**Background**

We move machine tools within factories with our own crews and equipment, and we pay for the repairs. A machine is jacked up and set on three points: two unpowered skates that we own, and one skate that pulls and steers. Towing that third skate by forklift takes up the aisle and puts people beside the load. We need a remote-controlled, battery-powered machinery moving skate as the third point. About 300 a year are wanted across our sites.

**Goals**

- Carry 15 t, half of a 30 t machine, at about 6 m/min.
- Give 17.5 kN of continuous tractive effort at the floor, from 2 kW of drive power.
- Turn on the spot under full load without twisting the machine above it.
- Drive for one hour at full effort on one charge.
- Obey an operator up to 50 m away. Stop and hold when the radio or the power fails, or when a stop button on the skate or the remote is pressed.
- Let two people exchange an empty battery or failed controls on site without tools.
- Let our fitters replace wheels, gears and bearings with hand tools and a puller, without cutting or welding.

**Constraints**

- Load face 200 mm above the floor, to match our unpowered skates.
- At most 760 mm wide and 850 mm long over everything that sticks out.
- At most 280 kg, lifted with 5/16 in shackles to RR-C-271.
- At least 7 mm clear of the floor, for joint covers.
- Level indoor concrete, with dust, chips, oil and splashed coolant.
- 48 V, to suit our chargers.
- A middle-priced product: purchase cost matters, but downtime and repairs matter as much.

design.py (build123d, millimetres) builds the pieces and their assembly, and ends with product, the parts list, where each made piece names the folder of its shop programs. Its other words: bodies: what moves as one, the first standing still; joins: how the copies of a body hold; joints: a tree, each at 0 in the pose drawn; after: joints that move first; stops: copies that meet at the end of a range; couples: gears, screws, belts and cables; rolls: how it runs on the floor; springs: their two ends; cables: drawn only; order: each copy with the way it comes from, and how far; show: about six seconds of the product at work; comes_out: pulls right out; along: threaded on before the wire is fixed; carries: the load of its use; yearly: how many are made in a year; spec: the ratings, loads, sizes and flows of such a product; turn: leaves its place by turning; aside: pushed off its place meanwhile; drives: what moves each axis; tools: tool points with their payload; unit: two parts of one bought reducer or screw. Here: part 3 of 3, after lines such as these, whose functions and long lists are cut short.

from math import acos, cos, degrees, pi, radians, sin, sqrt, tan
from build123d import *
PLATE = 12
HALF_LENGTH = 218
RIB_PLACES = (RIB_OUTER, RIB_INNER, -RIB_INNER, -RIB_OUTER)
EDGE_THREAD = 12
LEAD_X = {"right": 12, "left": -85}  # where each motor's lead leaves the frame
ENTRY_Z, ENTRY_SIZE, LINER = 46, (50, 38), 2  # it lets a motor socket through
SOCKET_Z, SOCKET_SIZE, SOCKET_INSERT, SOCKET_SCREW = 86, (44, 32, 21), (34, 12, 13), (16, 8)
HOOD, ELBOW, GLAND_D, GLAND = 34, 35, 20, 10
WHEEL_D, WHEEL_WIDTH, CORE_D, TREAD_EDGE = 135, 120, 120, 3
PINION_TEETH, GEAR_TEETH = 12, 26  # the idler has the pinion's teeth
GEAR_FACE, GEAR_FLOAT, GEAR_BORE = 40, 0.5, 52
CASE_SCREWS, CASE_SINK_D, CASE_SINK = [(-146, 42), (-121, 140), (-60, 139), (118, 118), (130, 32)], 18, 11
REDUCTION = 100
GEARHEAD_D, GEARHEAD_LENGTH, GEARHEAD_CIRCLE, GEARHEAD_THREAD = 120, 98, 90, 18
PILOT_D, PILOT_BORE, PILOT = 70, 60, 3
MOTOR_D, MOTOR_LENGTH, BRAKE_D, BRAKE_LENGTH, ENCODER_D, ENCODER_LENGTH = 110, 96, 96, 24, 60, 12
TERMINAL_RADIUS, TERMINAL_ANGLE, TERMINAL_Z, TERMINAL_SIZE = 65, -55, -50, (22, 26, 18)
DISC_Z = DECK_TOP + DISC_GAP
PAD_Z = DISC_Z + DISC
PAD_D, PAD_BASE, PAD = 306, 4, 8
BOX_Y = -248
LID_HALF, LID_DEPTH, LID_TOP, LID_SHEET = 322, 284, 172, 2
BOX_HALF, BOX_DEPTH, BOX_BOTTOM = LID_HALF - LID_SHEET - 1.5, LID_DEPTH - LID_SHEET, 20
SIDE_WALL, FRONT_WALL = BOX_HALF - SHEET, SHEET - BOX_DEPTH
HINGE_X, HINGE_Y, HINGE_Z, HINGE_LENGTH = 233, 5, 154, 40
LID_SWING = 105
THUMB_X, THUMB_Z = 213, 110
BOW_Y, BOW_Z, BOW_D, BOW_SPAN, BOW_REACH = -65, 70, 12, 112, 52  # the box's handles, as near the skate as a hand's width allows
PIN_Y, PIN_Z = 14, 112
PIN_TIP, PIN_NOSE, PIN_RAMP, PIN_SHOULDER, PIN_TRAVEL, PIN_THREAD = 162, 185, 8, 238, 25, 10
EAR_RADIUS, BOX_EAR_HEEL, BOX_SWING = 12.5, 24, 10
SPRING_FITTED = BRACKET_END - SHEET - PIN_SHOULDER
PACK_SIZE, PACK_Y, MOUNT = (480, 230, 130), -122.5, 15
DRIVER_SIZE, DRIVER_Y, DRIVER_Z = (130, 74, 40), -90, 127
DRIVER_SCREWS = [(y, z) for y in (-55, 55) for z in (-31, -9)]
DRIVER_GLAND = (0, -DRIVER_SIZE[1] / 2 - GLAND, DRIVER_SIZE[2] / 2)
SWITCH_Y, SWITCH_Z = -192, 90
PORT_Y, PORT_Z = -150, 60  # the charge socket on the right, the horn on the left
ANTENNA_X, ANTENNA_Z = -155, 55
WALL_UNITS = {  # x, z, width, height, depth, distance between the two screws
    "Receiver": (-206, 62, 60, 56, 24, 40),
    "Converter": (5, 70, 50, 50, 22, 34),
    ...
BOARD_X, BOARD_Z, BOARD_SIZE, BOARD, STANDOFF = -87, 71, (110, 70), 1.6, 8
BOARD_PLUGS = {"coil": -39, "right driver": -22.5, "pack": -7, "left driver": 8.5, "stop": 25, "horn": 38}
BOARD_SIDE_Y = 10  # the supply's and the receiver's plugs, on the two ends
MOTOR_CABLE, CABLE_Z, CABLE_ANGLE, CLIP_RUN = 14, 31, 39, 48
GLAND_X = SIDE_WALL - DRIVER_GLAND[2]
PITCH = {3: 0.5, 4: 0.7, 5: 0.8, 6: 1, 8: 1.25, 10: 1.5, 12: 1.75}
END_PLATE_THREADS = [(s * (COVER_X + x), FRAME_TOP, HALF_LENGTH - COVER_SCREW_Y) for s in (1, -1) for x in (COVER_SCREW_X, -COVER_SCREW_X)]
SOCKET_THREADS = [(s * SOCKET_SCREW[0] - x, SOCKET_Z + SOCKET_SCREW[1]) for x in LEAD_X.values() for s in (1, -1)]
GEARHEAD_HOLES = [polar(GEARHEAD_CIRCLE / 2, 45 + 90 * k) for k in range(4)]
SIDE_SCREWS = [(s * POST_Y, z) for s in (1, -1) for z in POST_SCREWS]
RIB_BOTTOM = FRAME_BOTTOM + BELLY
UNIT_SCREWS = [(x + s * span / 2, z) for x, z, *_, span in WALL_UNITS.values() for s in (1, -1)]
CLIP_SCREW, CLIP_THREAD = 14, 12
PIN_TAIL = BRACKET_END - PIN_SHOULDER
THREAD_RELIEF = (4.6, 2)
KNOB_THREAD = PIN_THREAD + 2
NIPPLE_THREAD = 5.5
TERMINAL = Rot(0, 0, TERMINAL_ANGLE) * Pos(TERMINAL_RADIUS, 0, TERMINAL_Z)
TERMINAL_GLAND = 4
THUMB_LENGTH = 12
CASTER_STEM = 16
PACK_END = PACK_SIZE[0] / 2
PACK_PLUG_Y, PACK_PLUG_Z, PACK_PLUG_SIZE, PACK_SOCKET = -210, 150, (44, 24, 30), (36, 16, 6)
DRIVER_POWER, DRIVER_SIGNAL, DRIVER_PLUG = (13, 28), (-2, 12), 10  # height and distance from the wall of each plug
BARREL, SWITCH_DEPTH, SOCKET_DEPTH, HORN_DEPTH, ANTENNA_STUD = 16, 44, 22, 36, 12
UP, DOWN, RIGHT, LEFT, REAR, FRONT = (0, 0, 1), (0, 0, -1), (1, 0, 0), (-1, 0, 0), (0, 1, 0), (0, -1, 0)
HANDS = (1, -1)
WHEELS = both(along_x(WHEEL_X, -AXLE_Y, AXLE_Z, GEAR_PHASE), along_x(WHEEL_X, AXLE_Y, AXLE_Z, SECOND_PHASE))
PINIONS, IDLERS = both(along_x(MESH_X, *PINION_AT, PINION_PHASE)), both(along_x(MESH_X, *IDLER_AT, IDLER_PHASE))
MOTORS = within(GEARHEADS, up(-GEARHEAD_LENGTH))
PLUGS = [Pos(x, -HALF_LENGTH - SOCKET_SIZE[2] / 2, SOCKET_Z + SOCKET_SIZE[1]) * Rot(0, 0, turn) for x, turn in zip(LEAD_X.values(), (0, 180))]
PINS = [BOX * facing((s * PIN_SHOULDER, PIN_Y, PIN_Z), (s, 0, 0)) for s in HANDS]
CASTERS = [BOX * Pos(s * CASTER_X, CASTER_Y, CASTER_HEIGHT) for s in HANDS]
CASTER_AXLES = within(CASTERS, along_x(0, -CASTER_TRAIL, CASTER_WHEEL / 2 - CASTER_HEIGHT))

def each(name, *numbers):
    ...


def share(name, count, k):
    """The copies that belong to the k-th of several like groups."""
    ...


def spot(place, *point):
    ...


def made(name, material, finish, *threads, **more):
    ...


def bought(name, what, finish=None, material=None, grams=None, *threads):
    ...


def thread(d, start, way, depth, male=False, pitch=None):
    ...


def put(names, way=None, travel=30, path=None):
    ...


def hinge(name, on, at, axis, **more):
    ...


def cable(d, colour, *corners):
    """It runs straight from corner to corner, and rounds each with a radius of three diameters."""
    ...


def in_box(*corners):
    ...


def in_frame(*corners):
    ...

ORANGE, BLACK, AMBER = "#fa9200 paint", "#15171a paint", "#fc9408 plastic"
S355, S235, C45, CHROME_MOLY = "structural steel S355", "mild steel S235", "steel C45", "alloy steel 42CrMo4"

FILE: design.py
CASE_STEEL = "case-hardening steel 16MnCr5"
GEARMOTOR = ("planetary gearmotor 100:1, 120 flange, 400 N m, 800 N m peak, toothed hollow shaft; "
             "flat brushless servo motor 48 V 1 kW 3000 rpm 3.18 N m with 24 V spring brake and encoder")
GEARMOTOR_PARTS = ("Gearhead housing", "Gearhead output", "Gearhead input", "Motor stator", "Motor rotor", "Motor brake", "Motor encoder")
MOTOR_CONNECTOR = "keyed, latching hybrid motor connector, 75 A power contacts with brake and encoder contacts"
WHEEL_BEARING = "sealed spherical roller bearing BS2-2209-2RS, 45 x 85 x 28"
GEAR_BEARING = "needle roller bearing NKI45/35, 45 x 62 x 35"
NEEDLE_UNIT = "full-complement drawn cup needle roller bearing HN4012, 40 x 47 x 12, static rating 42 kN or more"
CAP_UNIT = "full-complement drawn cup needle roller bearing with flat closed end, 40 x 47 x 12, static rating 42 kN or more"
THRUST_UNIT = "cylindrical roller thrust bearing 81130, 150 x 190 x 31"
CASTER_UNIT = "swivel castor 40 mm, 60 kg, M10 stem"
HINGE_UNIT = "torque hinge 40 mm, 3 N m, with stop"
PACK_UNIT = "lithium iron phosphate battery pack 48 V 60 Ah with protection, thermistor, management board and one keyed, latching 120 A plug for power, charge and data"
REMOTE_UNIT = "radio remote control 2.4 GHz with two joysticks, display, stop button and its own battery"
REMOTE_PARTS = {
    "Remote shell": (AMBER, "PA6-GF30", 620), "Remote panel": ("#141012 plastic", "PC", 100), "Remote electronics": ("green plastic", "FR4", 380),
    "Remote stick": ("black rubber", "rubber", 110), "Remote dial": ("black plastic", "ABS", 10), "Remote dial cap": ("#ff9c5a plastic", "ABS", 1),
    "Remote speed dial": ("#e08a1e plastic", "ABS", 10), "Remote toggle": ("chrome", "brass C360", 14), "Remote stop": ("#e0144c plastic", "PC", 40),
    "Remote start button": ("chrome", "stainless steel 304", 5), "Remote horn button": ("black plastic", "PC", 8),
    "Remote green lamp": ("#20b878 plastic", "PC", 2),
    "Remote red lamp": ("#c02860 plastic", "PC", 2), "Remote bezel": ("light grey plastic", "ABS", 2), "Remote display": ("#3a4048 plastic", "glass", 4),
}
REMOTE_COPIES = [f"{name}-1" for name in REMOTE_PARTS] + ["Remote stick-2", "Remote toggle-2"]
SIDES = {"right": 1, "left": 2}
SIGN = {1: 1, 2: -1}
WHEEL_NAMES = ["right drive", "right second wheel", "left drive", "left second wheel"]
RIBS, GROMMETS = (share(name, len(RIB_PLACES), 1) for name in ("Rib", "Grommet"))
BOX_UNITS = [f"{name}-1" for name in WALL_UNITS]
PIN_AXIS = (0, BOX_Y + PIN_Y, PIN_Z)
LOOSENED = 4 * 360
HELD_OPEN = {1: [-90, 0], 2: [0, 90]}


def wheel_steps(k):
    out = (SIGN[(k + 1) // 2], 0, 0)
    bearings = [[f"Wheel bearing outer-{n}", f"Wheel bearing inner-{n}"] for n in (2 * k - 1, 2 * k)]
    return [
        put(f"Sleeve-{2 * k - 1}", out, 45),
        {"group": f"wheel {k}", "steps": [
            put(f"Wheel core-{k}"), put(f"Tread-{k}", out, 125), put(bearings[0], out, 115), put([f"Bearing spacer-{k}", f"Sleeve-{2 * k}"], out, 85),
            put(bearings[1], out, 45), put(f"Wheel circlip-{k}", out, 15)]},
        put(f"@wheel {k}", out, 150), put(f"Axle-{k}", out, 215), put(f"Roll pin-{k}", out, 12),
    ]


def drive_steps(k):
    """The gearmotor is lifted in from below. All else goes in along the axles, before the side plate."""
    s = SIGN[k]
    out, back, wheels = (s, 0, 0), (-s, 0, 0), (2 * k - 1, 2 * k)
    web_bearing, *case_bearings = share("Needle bearing", 3, k)
    return [
        put([web_bearing, f"Cap bearing-{k}", *share("Case dowel", 2, k)], out, 15),
        put([f"{part}-{k}" for part in GEARMOTOR_PARTS], path=[[-s * (PILOT + 1), 0, 0], [0, 0, -160]]), put(share("Gearhead screw", 4, k), out, 30),
        put(f"Pinion-{k}", out, 60), put(f"Idler-{k}", out, 15),
        *[step for n in wheels for step in (
            {"group": f"gear {n}", "steps": [put(f"Wheel gear-{n}"), put([f"Gear bearing outer-{n}", f"Gear bearing inner-{n}"], back, 40)]},
            put(f"@gear {n}", out, 60))],
        {"group": f"case {k}", "steps": [
            put(f"Gear case-{k}"), put(case_bearings, back, 60), put([*share("Shaft seal", 2, k), f"Grease nipple-{k}"], out, 12)]},
        put(f"@case {k}", out, 80), put(share("Case screw", len(CASE_SCREWS), k), out, 60),
        *[step for n in wheels for step in wheel_steps(n)],
        put(share("Tie tube", 2, k), out, 150), put(share("Side dowel", 2, k), out, 25),
        {"group": f"side {k}", "steps": [put(f"Side plate-{k}"), put(share("Axle boss", 2, k), out), put(share("Lug", 4, k), out)]},
        put(f"@side {k}", out, 40), put(share("Side screw", len(SIDE_SCREWS), k), out, 40), put(share("Tie bolt", 2, k), out, 205),
        put(share("Keeper", 2, k), out, 12), put(share("Keeper screw", 8, k), out, 20),
    ]


def wheel_copies(k):
    return [*[f"{name}-{k}" for name in ("Wheel core", "Tread", "Wheel gear", "Gear bearing outer", "Bearing spacer", "Wheel circlip")],
            *share("Wheel bearing outer", 2, k)]


def tail_leads(k):
    """From a motor's terminal box to its brake and its encoder."""
    box, lane, start = MOTORS[k - 1] * TERMINAL, -4, -TERMINAL_GLAND - TERMINAL_SIZE[2]
    brake = -MOTOR_LENGTH - BRAKE_LENGTH / 2 - TERMINAL_Z
    ends = ((5, BRAKE_D / 2, brake), (-5, ENCODER_D / 2, brake - (BRAKE_LENGTH + ENCODER_LENGTH) / 2))
    return [cable(3, "black", *in_frame(spot(box, lane, y, start), spot(box, lane, y, z), spot(box, sqrt(r * r - y * y) - TERMINAL_RADIUS, y, z)))
            for y, r, z in ends]


def motor_lead(side, *corners):
    """From its socket through the front plate, along the belly plate under the right motor, and to its terminal box."""
    x, end = LEAD_X[side], (MOTORS[SIDES[side] - 1] * TERMINAL).position
    return cable(MOTOR_CABLE, "black", *in_frame((x, LEAD_Y, SOCKET_Z - GLAND), (x, LEAD_Y, ENTRY_Z - 1), (x, -171, BELLY_LANE), *corners, end))


def box_lead(side, colour):
    """From its plug it hangs down in the gap, and runs through the gate and the clip to its driver."""
    s = SIGN[SIDES[side]]
    x, y, z = spot(PLUGS[SIDES[side] - 1], ELBOW, 0, 0)
    outside = (s * (GLAND_X - (GAP_LANE - DRIVER_Y) / tan(radians(CABLE_ANGLE))), GAP_LANE, CABLE_Z)
    return cable(MOTOR_CABLE, colour, *in_frame((x, y, z), (x, y, CABLE_Z)),
                 *in_box(outside, (s * GLAND_X, DRIVER_Y, CABLE_Z), (s * GLAND_X, DRIVER_Y, DRIVER_Z + DRIVER_GLAND[1])))


def face_of(name, side):
    """The x of a wall unit's right (1) or left (-1) end."""
    return WALL_UNITS[name][0] + side * WALL_UNITS[name][2] / 2


def top_of(name):
    return WALL_UNITS[name][1] + WALL_UNITS[name][3] / 2


def from_board(plug, *rise):
    """Up from a plug on the board's top edge, and through these y and z."""
    x = BOARD_X - BOARD_PLUGS[plug]
    return [(x, BOARD_LANE, BOARD_Z + BOARD_SIZE[1] / 2 - PLUGGED), *[(x, y, z) for y, z in rise]]


def to_driver(side, plug, y):
    x, z = side * (SIDE_WALL - plug[1]), DRIVER_Z + plug[0]
    return (x, y, z), (x, DRIVER_Y - DRIVER_SIZE[0] / 2 - DRIVER_PLUG, z)


def from_pack(x, y, z):
    """Down from the pack's plug, at x from the pack's end and y from the plug's middle."""
    return [(PACK_END + x, PACK_PLUG_Y + y, at) for at in (PACK_PLUG_Z - PACK_PLUG_SIZE[1] / 2, z)]


LEAD_Y, BELLY_LANE, GAP_LANE = -HALF_LENGTH - SOCKET_SIZE[2] / 2, RIB_BOTTOM + MOTOR_CABLE / 2 + 0.5, 10
_, TERMINAL_Y, TERMINAL_HIGH = (MOTORS[1] * TERMINAL).position
BOARD_LANE, PLUGGED = STANDOFF - BOX_DEPTH + BOARD + 3, 3
POWER_Y, MAIN_Y, FEED_Y, SIGNAL_Y, DATA_Y = -256, -266, -253, -262, -243
ISOLATOR_X, ISOLATOR_FRONT = SIDE_WALL - 26, SWITCH_Y - 24
FUSE_X, FUSE_Z = WALL_UNITS["Fuse"][:2]
BLOCK_X, BLOCK_Z, _, BLOCK_HIGH = WALL_UNITS["Distribution block"][:4]
MAIN_Z, RETURN_Z, CONTROL_Z, SIDE_PLUG_Z = 102, 43, WALL_UNITS["Control fuse"][1], BOARD_Z + BOARD_SIDE_Y

# Rail 48 V, 100 A fuse: pack, fuse, isolator, contactor, distribution block, two servo drivers; 16 mm2 cores, 2 x 6 mm2 to each driver.
#   Each driver gives its motor 26 A, 72 A peak, and is set to draw 45 A at most from the pack: peak torque is for half speed and less.
# Rail 24 V, 4 A: converter (fed from the contactor's live stud through the 5 A control fuse), control board, receiver, horn and its lamp.
# Stop channel 1, 24 V 2 A: stop button's first contact, receiver's first safety relay, then contactor coil (0.3 A) and both brakes (0.5 A each).
# Stop channel 2, 24 V: stop button's second contact, receiver's second safety relay, then the safe torque off input of both drivers.
#   The relays drop on the remote's stop and on loss of radio. The board cannot bridge them; it reads both channels and the contactor's mirror contact.
# Rail 5 V, 0.5 A: regulator on the control board. Each encoder has 5 V from its driver.
# Each motor, its brake and its encoder: a hybrid lead to a socket on the front plate, and one from its plug to the driver.
#   The brake's two cores come from the board through the driver's control cable.
# Drivers and pack talk RS-485 with the board, the receiver by a serial line. The charge socket goes to the pack's own, protected charge port.
# The pack lifts out by its handles after one plug and four screws. The box lifts off whole after the two motor plugs, with its bolts held open.
cables = [
    motor_lead("right", (LEAD_X["right"], -TERMINAL_Y, BELLY_LANE + 2)),
    motor_lead("left", (LEAD_X["left"] - 2.5, TERMINAL_Y, BELLY_LANE), (-20, TERMINAL_Y, BELLY_LANE), (15, TERMINAL_Y, TERMINAL_HIGH)),
    *tail_leads(1), *tail_leads(2), box_lead("right", "black"), box_lead("left", "#dcdcdc"),
    cable(7, "red", *in_box(*from_pack(8, -2, 116), (PACK_END + 8, POWER_Y, 116), (FUSE_X - 17, POWER_Y, 116), (FUSE_X - 17, POWER_Y, top_of("Fuse")))),
    cable(7, "red", *in_box((face_of("Fuse", 1), POWER_Y, FUSE_Z), (ISOLATOR_X, POWER_Y, FUSE_Z), (ISOLATOR_X, ISOLATOR_FRONT, FUSE_Z))),
    cable(7, "red", *in_box((ISOLATOR_X, ISOLATOR_FRONT, MAIN_Z), (ISOLATOR_X, MAIN_Y, MAIN_Z), (face_of("Contactor", 1), MAIN_Y, MAIN_Z))),
    cable(7, "red", *in_box((face_of("Contactor", -1), MAIN_Y, MAIN_Z), (face_of("Distribution block", 1), MAIN_Y, MAIN_Z))),
    cable(7, "black", *in_box(*from_pack(14, 14, 68), (PACK_END + 14, -248, 68), (150, POWER_Y, RETURN_Z), (BLOCK_X, POWER_Y, RETURN_Z),
                              (BLOCK_X, POWER_Y, BLOCK_Z - BLOCK_HIGH / 2))),
    *[cable(9, "black", *in_box(*[(BLOCK_X + s * 10, FEED_Y, z) for z in (top_of("Distribution block"), DRIVER_Z + DRIVER_POWER[0])],
                                *to_driver(s, DRIVER_POWER, FEED_Y))) for s in HANDS],

    cable(7, "black", *in_box(*from_pack(25, 14, 75), (PACK_END + 25, PORT_Y, PORT_Z), (BOX_HALF - SOCKET_DEPTH, PORT_Y, PORT_Z))),
    cable(4, "grey", *in_box(*from_pack(22, -8, 124), (PACK_END + 22, DATA_Y, 124), *reversed(from_board("pack", (BOARD_LANE, 124), (DATA_Y, 124))))),
    cable(3, "red", *in_box((130, -273, top_of("Contactor")), (130, -273, 121), (46, -273, 121), (34, -273, CONTROL_Z),
                            (face_of("Control fuse", 1), -273, CONTROL_Z))),
    cable(3, "red", *in_box((face_of("Control fuse", -1), -273, CONTROL_Z), (-17, -273, CONTROL_Z), (-17, -273, top_of("Converter")))),
    cable(3, "black", *in_box((face_of("Distribution block", -1), MAIN_Y, 78), (face_of("Converter", 1), MAIN_Y, 78))),
    *[cable(d, "grey", *in_box((face_of(unit, -s), BOARD_LANE, SIDE_PLUG_Z), (BOARD_X + s * (BOARD_SIZE[0] / 2 - PLUGGED), BOARD_LANE, SIDE_PLUG_Z)))
      for d, unit, s in ((4, "Converter", 1), (6, "Receiver", -1))],
    cable(3, "grey", *in_box(*from_board("coil", (BOARD_LANE, 121)), (106, -267, 121), (106, -267, top_of("Contactor")))),
    *[cable(5, "grey", *in_box(*from_board(f"{side} driver", (BOARD_LANE, 107), (SIGNAL_Y, DRIVER_Z + DRIVER_SIGNAL[0])),
                               *to_driver(SIGN[k], DRIVER_SIGNAL, SIGNAL_Y))) for side, k in SIDES.items()],
    cable(5, "grey", *in_box(*from_board("stop", (BOARD_LANE, 119)), (-240, BOARD_LANE, 119), (-ISOLATOR_X, POWER_Y, SWITCH_Z),
                             (-ISOLATOR_X, SWITCH_Y - 16, SWITCH_Z))),
    cable(3, "grey", *in_box(*from_board("horn", (BOARD_LANE, 112), (DATA_Y, 112)), (-256, DATA_Y, 112), (-256, PORT_Y, PORT_Z),
                             (HORN_DEPTH - BOX_HALF, PORT_Y, PORT_Z))),
    cable(3, "black", *in_box((ANTENNA_X, ANTENNA_STUD - BOX_DEPTH, ANTENNA_Z), (ANTENNA_X, -259, ANTENNA_Z), (face_of("Receiver", 1), -259, ANTENNA_Z))),
]

product = {
    "name": "Radio-controlled machinery moving skate, 15 t",
    "yearly": 300,
    "pieces": {
        **made("Deck", S355, ORANGE),
        **made("Front plate", S355, ORANGE, *[thread(5, at, FRONT, EDGE_THREAD) for at in END_PLATE_THREADS],
               *[thread(4, (*at, 0), UP, PLATE) for at in SOCKET_THREADS]),
        **made("Rear plate", S355, ORANGE, *[thread(5, at, FRONT, EDGE_THREAD) for at in END_PLATE_THREADS]),
        **made("Side plate", S355, ORANGE), **made("Web", S355, ORANGE), **made("Rib", S355, ORANGE), **made("Axle boss", S355, ORANGE),
        **made("Post", S355, ORANGE), **made("Lug", S355, ORANGE), **made("Chassis ear", S355, ORANGE), **made("Saddle", S355, ORANGE),
        **made("Bearing seat", S355, ORANGE), **made("Cover", S235, BLACK), **made("Belly plate", S235, BLACK),
        **made("Tread", "TPU", "#b5281e plastic"),
        **made("Wheel core", C45, "steel"), **made("Wheel gear", CASE_STEEL, "steel"), **made("Idler", CASE_STEEL, "steel"),
        **made("Pinion", CASE_STEEL, "steel"), **made("Gear case", "aluminium 6061-T6", "aluminium"),
        **made("Axle", CHROME_MOLY, "steel"), **made("Keeper", S355, "zinc steel"), **made("Tie tube", S355, "zinc steel"),
        **made("Sleeve", S355, "steel"), **made("Bearing spacer", S355, "steel"),
        **made("Bush", "phosphor bronze", "bronze"), **made("Slide ring", "phosphor bronze", "bronze"),
        **made("King pin", CHROME_MOLY, "steel"), **made("Retainer", S235, "zinc steel"),
        **made("Dust ring", "felt", "grey felt"), **made("Disc", S355, BLACK), **made("Pad", "rubber NBR", "black rubber"),
        **made("Tray", S355, ORANGE), **made("Caster arch", S235, ORANGE), **made("Box ear", S235, ORANGE), **made("Lid", "steel DC01", ORANGE),
        **made("Box handle", S235, ORANGE), **made("Latch bracket", S235, "zinc steel"),
        **made("Latch pin", C45, "zinc steel", thread(6, (0, 0, PIN_TAIL + PIN_THREAD), DOWN, PIN_THREAD - THREAD_RELIEF[1], male=True)),
        **made("Latch knob", C45, "zinc steel", thread(6, (0, 0, 0), UP, KNOB_THREAD)),
        **made("Latch spring", "stainless steel 304", "stainless steel"),
        **made("Control board", "FR4", "green plastic"),

        **bought("Wheel bearing outer", WHEEL_BEARING, "steel", "bearing steel 100Cr6", 470),
        **bought("Wheel bearing inner", WHEEL_BEARING, "steel", "bearing steel 100Cr6", 190),
        **bought("Gear bearing outer", GEAR_BEARING, "steel", "bearing steel 100Cr6", 220),
        **bought("Gear bearing inner", GEAR_BEARING, "steel", "bearing steel 100Cr6", 100),
        **bought("Needle bearing", NEEDLE_UNIT, "steel", "bearing steel 100Cr6", 35),
        **bought("Cap bearing", CAP_UNIT, "steel", "bearing steel 100Cr6", 43),
        **bought("Thrust bearing lower", THRUST_UNIT, "steel", "bearing steel 100Cr6", 1450),
        **bought("Thrust bearing upper", THRUST_UNIT, "steel", "bearing steel 100Cr6", 750),
        **bought("Shaft seal", "radial shaft seal DIN 3760 75 x 90 x 8", "black rubber", "rubber NBR", 22),
        **bought("Grease nipple", "grease nipple DIN 71412 A M6", "zinc steel", C45, 2, thread(6, (0, 0, 0), DOWN, NIPPLE_THREAD, male=True)),
        **bought("Wheel circlip", "circlip DIN 472 85 x 3", "blackened steel", "spring steel", 25),
        **bought("Roll pin", "roll pin ISO 8752 6 x 16", "blackened steel", "spring steel", 2),
        **bought("Latch peg", "roll pin ISO 8752 3 x 18", "zinc steel", "spring steel", 0.6),
        **bought("Side dowel", "ISO2338 12x30"), **bought("Case dowel", "ISO2338 10x24"),
        **bought("Lock washer", "wedge-lock washer pair M12, 13 x 19.5 x 2.5", "zinc steel", "spring steel", 3),
        **bought("Gearhead housing", GEARMOTOR, "dark grey paint", C45, 4300, *[thread(10, (x, y, 0), DOWN, GEARHEAD_THREAD) for x, y in GEARHEAD_HOLES]),
        **bought("Gearhead output", GEARMOTOR, "steel", CHROME_MOLY, 2300), **bought("Gearhead input", GEARMOTOR, "steel", CHROME_MOLY, 320),
        **bought("Motor stator", GEARMOTOR, "black paint", "aluminium 6063-T6", 2700), **bought("Motor rotor", GEARMOTOR, "steel", C45, 1700),
        **bought("Motor brake", GEARMOTOR, "zinc steel", S235, 850), **bought("Motor encoder", GEARMOTOR, "black plastic", "PA6-GF30", 80),
        **bought("Motor socket", MOTOR_CONNECTOR, "black plastic", "PA6-GF30 V0", 70), **bought("Motor plug", MOTOR_CONNECTOR, "black plastic", "PA6-GF30 V0", 80),
        # The screws of side plates, gear cases, keepers, gearmotors, belly plate and pack are of class 10.9 and go in with threadlocker, as do the latch knobs.
        **bought("Cover screw", "ISO7380 M5x12", "blackened steel"), **bought("Belly screw", "ISO10642 M6x16"), **bought("Side screw", "ISO4762 M12x35"),
        **bought("Tie bolt", "ISO4017 M12x200"), **bought("Case screw", "ISO4762 M10x55"), **bought("Keeper screw", "ISO4017 M8x16"),
        **bought("Gearhead screw", "ISO10642 M10x25"), **bought("Socket screw", "ISO4762 M4x25"),
        **bought("Retainer screw", "ISO4017 M12x25"), **bought("Bracket nut", "CLINCH M5"), **bought("Bracket screw", "ISO7380 M5x8"),
        **bought("Hinge screw", "ISO7380 M4x8"), **bought("Hinge nut", "CLINCH M4"),
        **bought("Lid nut", "weld nut DIN 929 M6", ORANGE, S235, 3, thread(6, (0, 0, -0.6), UP, 5.6)), **bought("Caster nut", "ISO7040 M10"),
        **bought("Clip screw", "ISO7380 M4x12"), **bought("Pack screw", "ISO7380 M6x10"),
        **bought("Driver screw", "ISO7380 M4x8"), **bought("Unit screw", "ISO7380 M4x8"), **bought("Standoff", "STANDOFF M3x8"),
        **bought("Board screw", "ISO7380 M3x6"),
        **bought("Antenna nut", "ISO4035 M12x1"),
        **bought("Entry liner", "oblong rubber grommet 50 x 38 for 12 mm plate", "black rubber", "rubber EPDM", 7),
        **bought("Grommet", "clip-on rubber edge grommet 24 x 18 for 12 mm plate", "black rubber", "rubber EPDM", 3),
        **bought("Edge trim", "clip-on rubber edge trim with sealing skirt for 3 mm sheet", "black rubber", "rubber EPDM", 4),
        **bought("Lid seal", "self-adhesive closed-cell EPDM foam tape 12 x 3", "black foam", "foam", 2),
        **bought("Cable clip", "snap-in cable clamp for 14 mm cable", "black plastic", "PA6", 3, thread(4, (0, CLIP_SCREW, 0), UP, CLIP_THREAD)),
        **bought("Tray hinge leaf", HINGE_UNIT, ORANGE, "stainless steel 304", 22),
        **bought("Lid hinge leaf", HINGE_UNIT, "stainless steel", "stainless steel 304", 12),
        **bought("Thumb screw", "knurled thumb screw M6 x 12 with locking patch", "#e88a00 plastic", S235, 14, thread(6, (0, 0, 0), DOWN, THUMB_LENGTH, male=True)),
        **bought("Caster race", CASTER_UNIT, "zinc steel", S235, 70, thread(10, (0, 0, 0), UP, CASTER_STEM, male=True)),
        **bought("Caster fork", CASTER_UNIT, "zinc steel", S235, 65), **bought("Caster wheel", CASTER_UNIT, "dark grey plastic", "PA6", 28),
        **bought("Battery pack", PACK_UNIT, "#1f4f9c paint", "steel DC01", 37000), **bought("Pack plug", PACK_UNIT, "grey plastic", "PC V0", 60),
        **bought("Pack mount", "hexagon spacer 17 x 15, tapped M6 through", "zinc steel", S235, 26, thread(6, (0, 0, 0), UP, MOUNT)),
        **bought("Servo driver", "servo motor driver 48 V 45 A, 90 A peak, with RS-485 and safe torque off", "black anodised aluminium", "aluminium 6063-T6", 650,
                 *[thread(4, (*at, 0), UP, 8) for at in DRIVER_SCREWS]),
        **{key: entry for name, what, finish, grams in (
            ("Receiver", "radio receiver 2.4 GHz 24 V 2 W with serial output and two monitored safety stop relays 4 A", AMBER, 120),
            ("Converter", "DC-DC converter 48 V to 24 V 4 A, current limited", "aluminium", 130),
            ("Distribution block", "two-pole distribution terminal block 125 A", "grey plastic", 110),
            ("Contactor", "sealed DC contactor 100 A with precharge and mirror contact, coil 24 V 7 W", "black plastic", 200),
            ("Fuse", "MIDI fuse 70 V 100 A in its holder", "dark grey plastic", 50),
            ("Control fuse", "blade fuse 80 V 5 A in its holder", "dark grey plastic", 10),
        ) for key, entry in bought(name, what, finish, "PA6-GF30 V0", grams, *[thread(4, (s * WALL_UNITS[name][5] / 2, 0, 0), UP, 8) for s in HANDS]).items()},
        **bought("Stop button", "emergency stop mushroom head 22 mm", "red plastic", "PC", 35, thread(22, (0, 0, 0), DOWN, BARREL, True, 1.5)),
        **bought("Stop contacts", "emergency stop switch block, 2 NC, 24 V 6 A", "yellow plastic", "PA6 V0", 35, thread(22, (0, 0, 0), UP, BARREL, pitch=1.5)),
        **bought("Isolator knob", "isolator handle 22 mm", "red plastic", "PA6", 30, thread(22, (0, 0, 0), DOWN, BARREL, True, 1.5)),
        **bought("Isolator", "battery isolator switch 60 V 125 A", "black plastic", "PA6-GF30 V0", 170, thread(22, (0, 0, 0), UP, BARREL, pitch=1.5)),
        **bought("Charge socket", "keyed charge socket 60 V 20 A with cap", "black plastic", "PA6", 30, thread(22, (0, 0, 0), DOWN, BARREL, True, 1.5)),
        **bought("Horn", "panel sounder 22 mm 24 V 1 W 100 dB with ring lamp", "black plastic", "PC", 25, thread(22, (0, 0, 0), DOWN, BARREL, True, 1.5)),
        **bought("Socket nut", "panel nut M22 x 1.5", "nickel", "brass C360", 10, thread(22, (0, 0, 0), UP, 5, pitch=1.5)),
        **bought("Antenna", "puck antenna 2.4 GHz with SMA lead", "black plastic", "ASA", 35, thread(12, (0, 0, 0), DOWN, ANTENNA_STUD, True, 1)),
        **{key: entry for name, look in REMOTE_PARTS.items() for key, entry in bought(name, REMOTE_UNIT, *look).items()},
    },
    "bodies": {
        "frame": ["Deck-1"],
        **{name: wheel_copies(k) for k, name in enumerate(WHEEL_NAMES, 1)},
        **{f"{side} {body}": [f"{name}-{k}" for name in names] for side, k in SIDES.items() for body, names in (
            ("idler", ("Idler",)), ("pinion", ("Pinion", "Gearhead output")), ("rotor", ("Motor rotor", "Gearhead input")),
            ("latch", ("Latch pin", "Latch knob", "Latch peg")),
            ("lid screw", ("Thumb screw",)), ("caster", ("Caster fork",)), ("caster wheel", ("Caster wheel",)))},
        "turntable": ["Disc-1", "Pad-1", "King pin-1", "Retainer-1", "Roll pin-5", "Lock washer-1", "Retainer screw-1", "Thrust bearing upper-1",
                      *REMOTE_COPIES],  # the remote lies here only while the skate is parked
        "lid": ["Lid-1", *each("Lid hinge leaf", 1, 2), *share("Hinge screw", 4, 2), *share("Hinge nut", 4, 2)],
        "box": [copy for name, count in {
            "Tray": 1, "Caster arch": 2, "Box ear": 2, "Latch bracket": 2, "Bracket nut": 4, "Bracket screw": 4, "Latch spring": 2, "Tray hinge leaf": 2,
            "Hinge screw": 4, "Hinge nut": 4, "Lid nut": 2, "Caster race": 2, "Caster nut": 2, "Edge trim": 2, "Cable clip": 2, "Clip screw": 2,
            "Battery pack": 1, "Pack plug": 1, "Pack mount": 4, "Pack screw": 8, "Servo driver": 2, "Driver screw": 8, "Unit screw": len(UNIT_SCREWS),
            "Control board": 1, "Standoff": 4, "Board screw": 4, "Stop button": 1, "Stop contacts": 1, "Isolator knob": 1, "Isolator": 1,
            "Charge socket": 1, "Horn": 1, "Socket nut": 2, "Antenna": 1, "Antenna nut": 1, "Lid seal": 1, "Box handle": 2,
        }.items() for copy in share(name, count, 1)] + BOX_UNITS,
    },
    "joins": [
        # MIG fillet welds; beside the gearmotors they lie on the outer side of the webs only
        *[["Deck-1", plate, "weld"] for plate in ("Bearing seat-1", "Front plate-1", "Rear plate-1", *each("Web", 1, 2), *RIBS)],
        *[[rib, other, "weld"] for rib in RIBS for other in ("Bearing seat-1", *each("Web", 1, 2))],
        *[[end, wall, "weld"] for end in ("Front plate-1", "Rear plate-1") for wall in each("Web", 1, 2)],
        *[[end, post, "weld"] for end, posts in (("Front plate-1", (1, 4)), ("Rear plate-1", (2, 3))) for post in each("Post", *posts)],
        *[[f"Side plate-{k}", boss, "weld"] for k in (1, 2) for boss in share("Axle boss", 2, k)],
        *[[f"Axle boss-{k}", lug, "weld"] for k in (1, 2, 3, 4) for lug in share("Lug", 2, k)],
        *[["Front plate-1", ear, "weld"] for ear in (*each("Chassis ear", 1, 2), *each("Saddle", 1, 2))],
        *[["Tray-1", piece, "weld"] for piece in (*each("Caster arch", 1, 2), *each("Box ear", 1, 2), *each("Box handle", 1, 2), *each("Lid nut", 1, 2))],
        *[[f"Tread-{k}", f"Wheel core-{k}", "overmould"] for k in (1, 2, 3, 4)],
        *[[ring_copy, f"Wheel core-{k}", "press"] for k in (1, 2, 3, 4) for ring_copy in share("Wheel bearing outer", 2, k)],
        *[[f"Wheel circlip-{k}", f"Wheel core-{k}", "snap"] for k in (1, 2, 3, 4)],
        *[[f"Roll pin-{k}", f"Axle-{k}", "press"] for k in (1, 2, 3, 4)],
        *[[f"Gear bearing outer-{k}", f"Wheel gear-{k}", "press"] for k in (1, 2, 3, 4)],
        *[[f"Side dowel-{k}", f"Post-{k}", "press"] for k in (1, 2, 3, 4)],
        *[[piece, f"Web-{k}", "press"] for k in (1, 2) for piece in (f"Needle bearing-{3 * k - 2}", f"Cap bearing-{k}", *share("Case dowel", 2, k))],
        *[[piece, f"Gear case-{k}", "press"] for k in (1, 2) for piece in (*share("Needle bearing", 3, k)[1:], *share("Shaft seal", 2, k))],
        *[[f"Latch peg-{k}", f"Latch pin-{k}", "press"] for k in (1, 2)],
        *[[grommet, rib, "clamp"] for grommet, rib in zip(GROMMETS, RIBS)],
        ["Bush-1", "Bearing seat-1", "press"], ["King pin-1", "Disc-1", "press"], ["Pad-1", "Disc-1", "glue"], ["Remote shell-1", "Pad-1", "rests"],
        ["Roll pin-5", "King pin-1", "press"], ["Dust ring-1", "Bearing seat-1", "glue"], ["Slide ring-1", "Deck-1", "glue"], ["Lid seal-1", "Tray-1", "glue"],
        *[join for k in (1, 2) for join in ([f"Entry liner-{k}", "Front plate-1", "snap"], [f"Edge trim-{k}", "Tray-1", "clamp"])],
        ["Remote panel-1", "Remote shell-1", "glue"], ["Remote electronics-1", "Remote shell-1", "glue"], ["Remote dial cap-1", "Remote dial-1", "glue"],
        *[[piece, "Tray-1", "press"] for name in ("Bracket nut", "Hinge nut", "Standoff") for piece in share(name, 4, 1)],
        *[[piece, "Lid-1", "press"] for piece in share("Hinge nut", 4, 2)],
    ],
    "joints": [
        *[hinge(name, "frame", spot(place, 0, 0, WHEEL_WIDTH / 2), LEFT) for name, place in zip(WHEEL_NAMES, WHEELS)],
        *[joint for side, k in SIDES.items() for joint in (
            hinge(f"{side} idler", "frame", spot(IDLERS[k - 1], 0, 0, GEAR_FACE / 2), LEFT),
            hinge(f"{side} pinion", "frame", spot(PINIONS[k - 1], 0, 0, GEAR_FACE / 2), LEFT),
            hinge(f"{side} rotor", "frame", MOTORS[k - 1].position, LEFT))],
        hinge("turntable", "frame", (0, 0, DISC_Z), UP),
        hinge("box", "frame", PIN_AXIS, LEFT, range=[-BOX_SWING, BOX_SWING]),  # the casters follow the floor, up a ramp and down into a dip
        # The hinges' friction brakes the lid's fall; open, it leans past centre on their stops.
        hinge("lid", "box", (0, BOX_Y + HINGE_Y, HINGE_Z), LEFT, range=[0, LID_SWING], holds_by=["Tray hinge leaf-1", "Lid hinge leaf-1"],
              after={f"{side} lid screw": LOOSENED for side in SIDES}),
        *[joint for side, k in SIDES.items() for joint in (
            {"name": f"{side} latch", "type": "turn-slide", "on": "box", "moves": f"{side} latch", "at": list(PINS[k - 1].position), "axis": [SIGN[k], 0, 0],
             "range": {"slide": [0, PIN_TRAVEL], "turn": HELD_OPEN[k]}, "after": {f"{side} latch.slide": PIN_TRAVEL}},
            {"name": f"{side} lid screw", "type": "screw", "on": "box", "moves": f"{side} lid screw", "at": [SIGN[k] * THUMB_X, BOX_Y - LID_DEPTH, THUMB_Z],
             "axis": list(FRONT), "pitch": PITCH[6], "range": [0, THUMB_LENGTH * 360], "comes_out": True},
            hinge(f"{side} caster", "box", CASTERS[k - 1].position, UP),
            hinge(f"{side} caster wheel", f"{side} caster", CASTER_AXLES[k - 1].position, LEFT))],
    ],
    "stops": [
        *[{"joint": "box", "at": s * BOX_SWING, "between": ["Box ear-1", stop]} for s, stop in zip(HANDS, ("Front plate-1", "Saddle-1"))],
        {"joint": "lid", "at": 0, "between": ["Lid-1", "Tray-1"]}, {"joint": "lid", "at": LID_SWING, "between": ["Lid hinge leaf-1", "Tray hinge leaf-1"]},
        *[{"joint": f"{side} latch.slide", "at": at, "between": [f"{piece}-{k}", f"Latch bracket-{k}"]}
          for side, k in SIDES.items() for at, piece in ((0, "Latch knob"), (PIN_TRAVEL, "Latch pin"))],
    ],
    "couples": [couple for side, k in SIDES.items() for couple in (
        {"follows": f"{side} pinion", "drive": f"{side} drive", "ratio": -GEAR_TEETH / PINION_TEETH, "between": [f"Pinion-{k}", f"Wheel gear-{2 * k - 1}"]},
        {"follows": f"{side} rotor", "drive": f"{side} pinion", "ratio": REDUCTION, "between": [f"Gearhead input-{k}", f"Gearhead output-{k}"], "unit": True},
        {"follows": f"{side} idler", "drive": f"{side} drive", "ratio": -GEAR_TEETH / PINION_TEETH, "between": [f"Idler-{k}", f"Wheel gear-{2 * k - 1}"]},
        {"follows": f"{side} second wheel", "drive": f"{side} idler", "ratio": -PINION_TEETH / GEAR_TEETH, "between": [f"Wheel gear-{2 * k}", f"Idler-{k}"]})],
    # 3.18 N m, 8.8 N m peak, x 216.7 x 0.864 at each side's wheels: 17.5 kN of pull in all. 3000 rpm gives 83 degrees a second, 5.9 m/min.
    # A turn on the spot under 15 t takes 980 N m a side at a friction of 0.6 and 1120 at 0.7, and is done in short moves.
    "drives": [{"joint": f"{side} drive", "by": [f"Motor stator-{k}", f"Motor rotor-{k}"], "rated": 590, "peak": 1640, "speed": 83, "brake": True}
               for side, k in SIDES.items()],
    "tools": [{"on": "Pad-1", "at": [0, 0, PAD_Z + PAD], "payload_kg": 15000}],
    "carries": [{"on": ["Pad-1"], "newtons": 147000}],
    "rolls": {"along": list(REAR), "wheels": [*[[name, f"Tread-{k}"] for k, name in enumerate(WHEEL_NAMES, 1)],
                                              *[[f"{side} caster wheel", f"Caster wheel-{k}"] for side, k in SIDES.items()]]},
    "springs": [{"copy": f"Latch spring-{k}", "from": [f"{side} latch", spot(PINS[k - 1], 0, 0, 0)], "to": ["box", spot(PINS[k - 1], 0, 0, SPRING_FITTED)]}
                for side, k in SIDES.items()],
    "cables": cables,
    "order": [
        put("Tray-1"), put(each("Caster arch", 1, 2), UP, 150), put(each("Box ear", 1, 2), REAR), put("Box handle-1", RIGHT), put("Box handle-2", LEFT),
        put(each("Lid nut", 1, 2), REAR, 10), put(share("Bracket nut", 4, 1), FRONT, 10), put(share("Standoff", 4, 1), FRONT, 12),
        put(share("Hinge nut", 4, 1), FRONT, 10), put(each("Edge trim", 1, 2), DOWN, 40), put("Lid seal-1", UP),
        put(each("Latch bracket", 1, 2), REAR), put(share("Bracket screw", 4, 1), REAR, 15), put(each("Latch spring", 1, 2), REAR),
        *[step for k, s in SIGN.items() for step in (put(f"Latch pin-{k}", (-s, 0, 0), 100), put(f"Latch knob-{k}", (s, 0, 0), 15))],
        put(each("Latch peg", 1, 2), DOWN, 20),
        *[put([f"Caster {part}-{k}" for part in ("race", "fork", "wheel")], DOWN, 20) for k in SIGN], put(each("Caster nut", 1, 2), UP, 20),
        put(each("Cable clip", 1, 2), UP), put(each("Clip screw", 1, 2), DOWN, 15), put(share("Pack mount", 4, 1), UP),
        put(share("Pack screw", 4, 1), DOWN, 15),
        put(BOX_UNITS, REAR), put(share("Unit screw", len(UNIT_SCREWS), 1), FRONT, 12),
        put("Control board-1", REAR), put(share("Board screw", 4, 1), REAR, 25),
        put("Antenna-1", FRONT), put("Antenna nut-1", REAR), put("Charge socket-1", RIGHT), put("Socket nut-1", LEFT),
        put("Horn-1", LEFT, 40), put("Socket nut-2", RIGHT, 40),
        put("Isolator-1", LEFT), put("Isolator knob-1", RIGHT), put("Stop contacts-1", RIGHT), put("Stop button-1", LEFT),
        *[step for k, s in SIGN.items() for step in (put(f"Servo driver-{k}", (-s, 0, 0), 50), put(share("Driver screw", 4, k), (s, 0, 0), 12))],
        put("Battery pack-1", UP, 140), put(share("Pack screw", 4, 2), UP, 15), put("Pack plug-1", path=[[7, 0, 0], [0, 0, 35]]),
        {"group": "lid", "steps": [
            put("Lid-1"), put(share("Hinge nut", 4, 2), FRONT, 10), *[put([f"Tray hinge leaf-{k}", f"Lid hinge leaf-{k}"], REAR) for k in SIGN],
            put(share("Hinge screw", 4, 2), REAR, 10)]},
        put("@lid", UP, 80), put(share("Hinge screw", 4, 1), REAR, 10), put(each("Thumb screw", 1, 2), FRONT, 20),
        {"group": "skate", "steps": [
            put("Deck-1"), put("Bearing seat-1", DOWN, 60), put(RIBS, DOWN, 60), put(each("Web", 1, 2), DOWN, 150),
            put("Front plate-1", FRONT), put("Rear plate-1", REAR),
            put(each("Post", 1, 4), REAR), put(each("Post", 2, 3), FRONT), put([*each("Chassis ear", 1, 2), *each("Saddle", 1, 2)], FRONT),
            put("Bush-1", DOWN, 160), put(GROMMETS, DOWN), put(each("Entry liner", 1, 2), FRONT, 18),
            *drive_steps(1), *drive_steps(2), put(each("Motor socket", 1, 2), FRONT), put(share("Socket screw", 4, 1), FRONT),
            put(["Thrust bearing lower-1", "Thrust bearing upper-1"], UP), put(["Dust ring-1", "Slide ring-1"], UP, 10),
            {"group": "turntable", "steps": [put("Disc-1"), put("King pin-1", UP, 100), put("Roll pin-5", DOWN, 12), put("Pad-1", UP, 10)]},
            put("@turntable", UP, 90), put("Retainer-1", DOWN, 150), put("Lock washer-1", DOWN, 150), put("Retainer screw-1", DOWN, 160),
            put("Belly plate-1", DOWN, 10), put(share("Belly screw", 4, 1), DOWN, 25), put(each("Cover", 1, 2), UP), put(share("Cover screw", 8, 1), UP, 15)]},
        # With its bolts held open, the box is lowered on to the skate's saddles.
        put("@skate", DOWN, 260) | {"aside": {f"Latch {part}-{k}": [s * PIN_TRAVEL, 0, 0] for k, s in SIGN.items() for part in ("pin", "knob", "peg")}},
        put(each("Motor plug", 1, 2), UP, 60), put(REMOTE_COPIES, UP),
    ],
    "show": [
        {"move": {"roll": 260}, "seconds": 2.6},
        {"move": {"turntable": 180}, "seconds": 1.4},
        {"move": {"roll": 0, "turntable": 360}, "seconds": 2.6},
    ],
    "spec": {"size": [2 * (BOX_HALF + BOW_REACH), None, None], "grams": 240000, "volts": 48, "watts": 2000,
             "loads": [{"on": "Disc-1", "newtons": 17500, "way": list(REAR), "at": [0, 0, PAD_Z]}]},
}
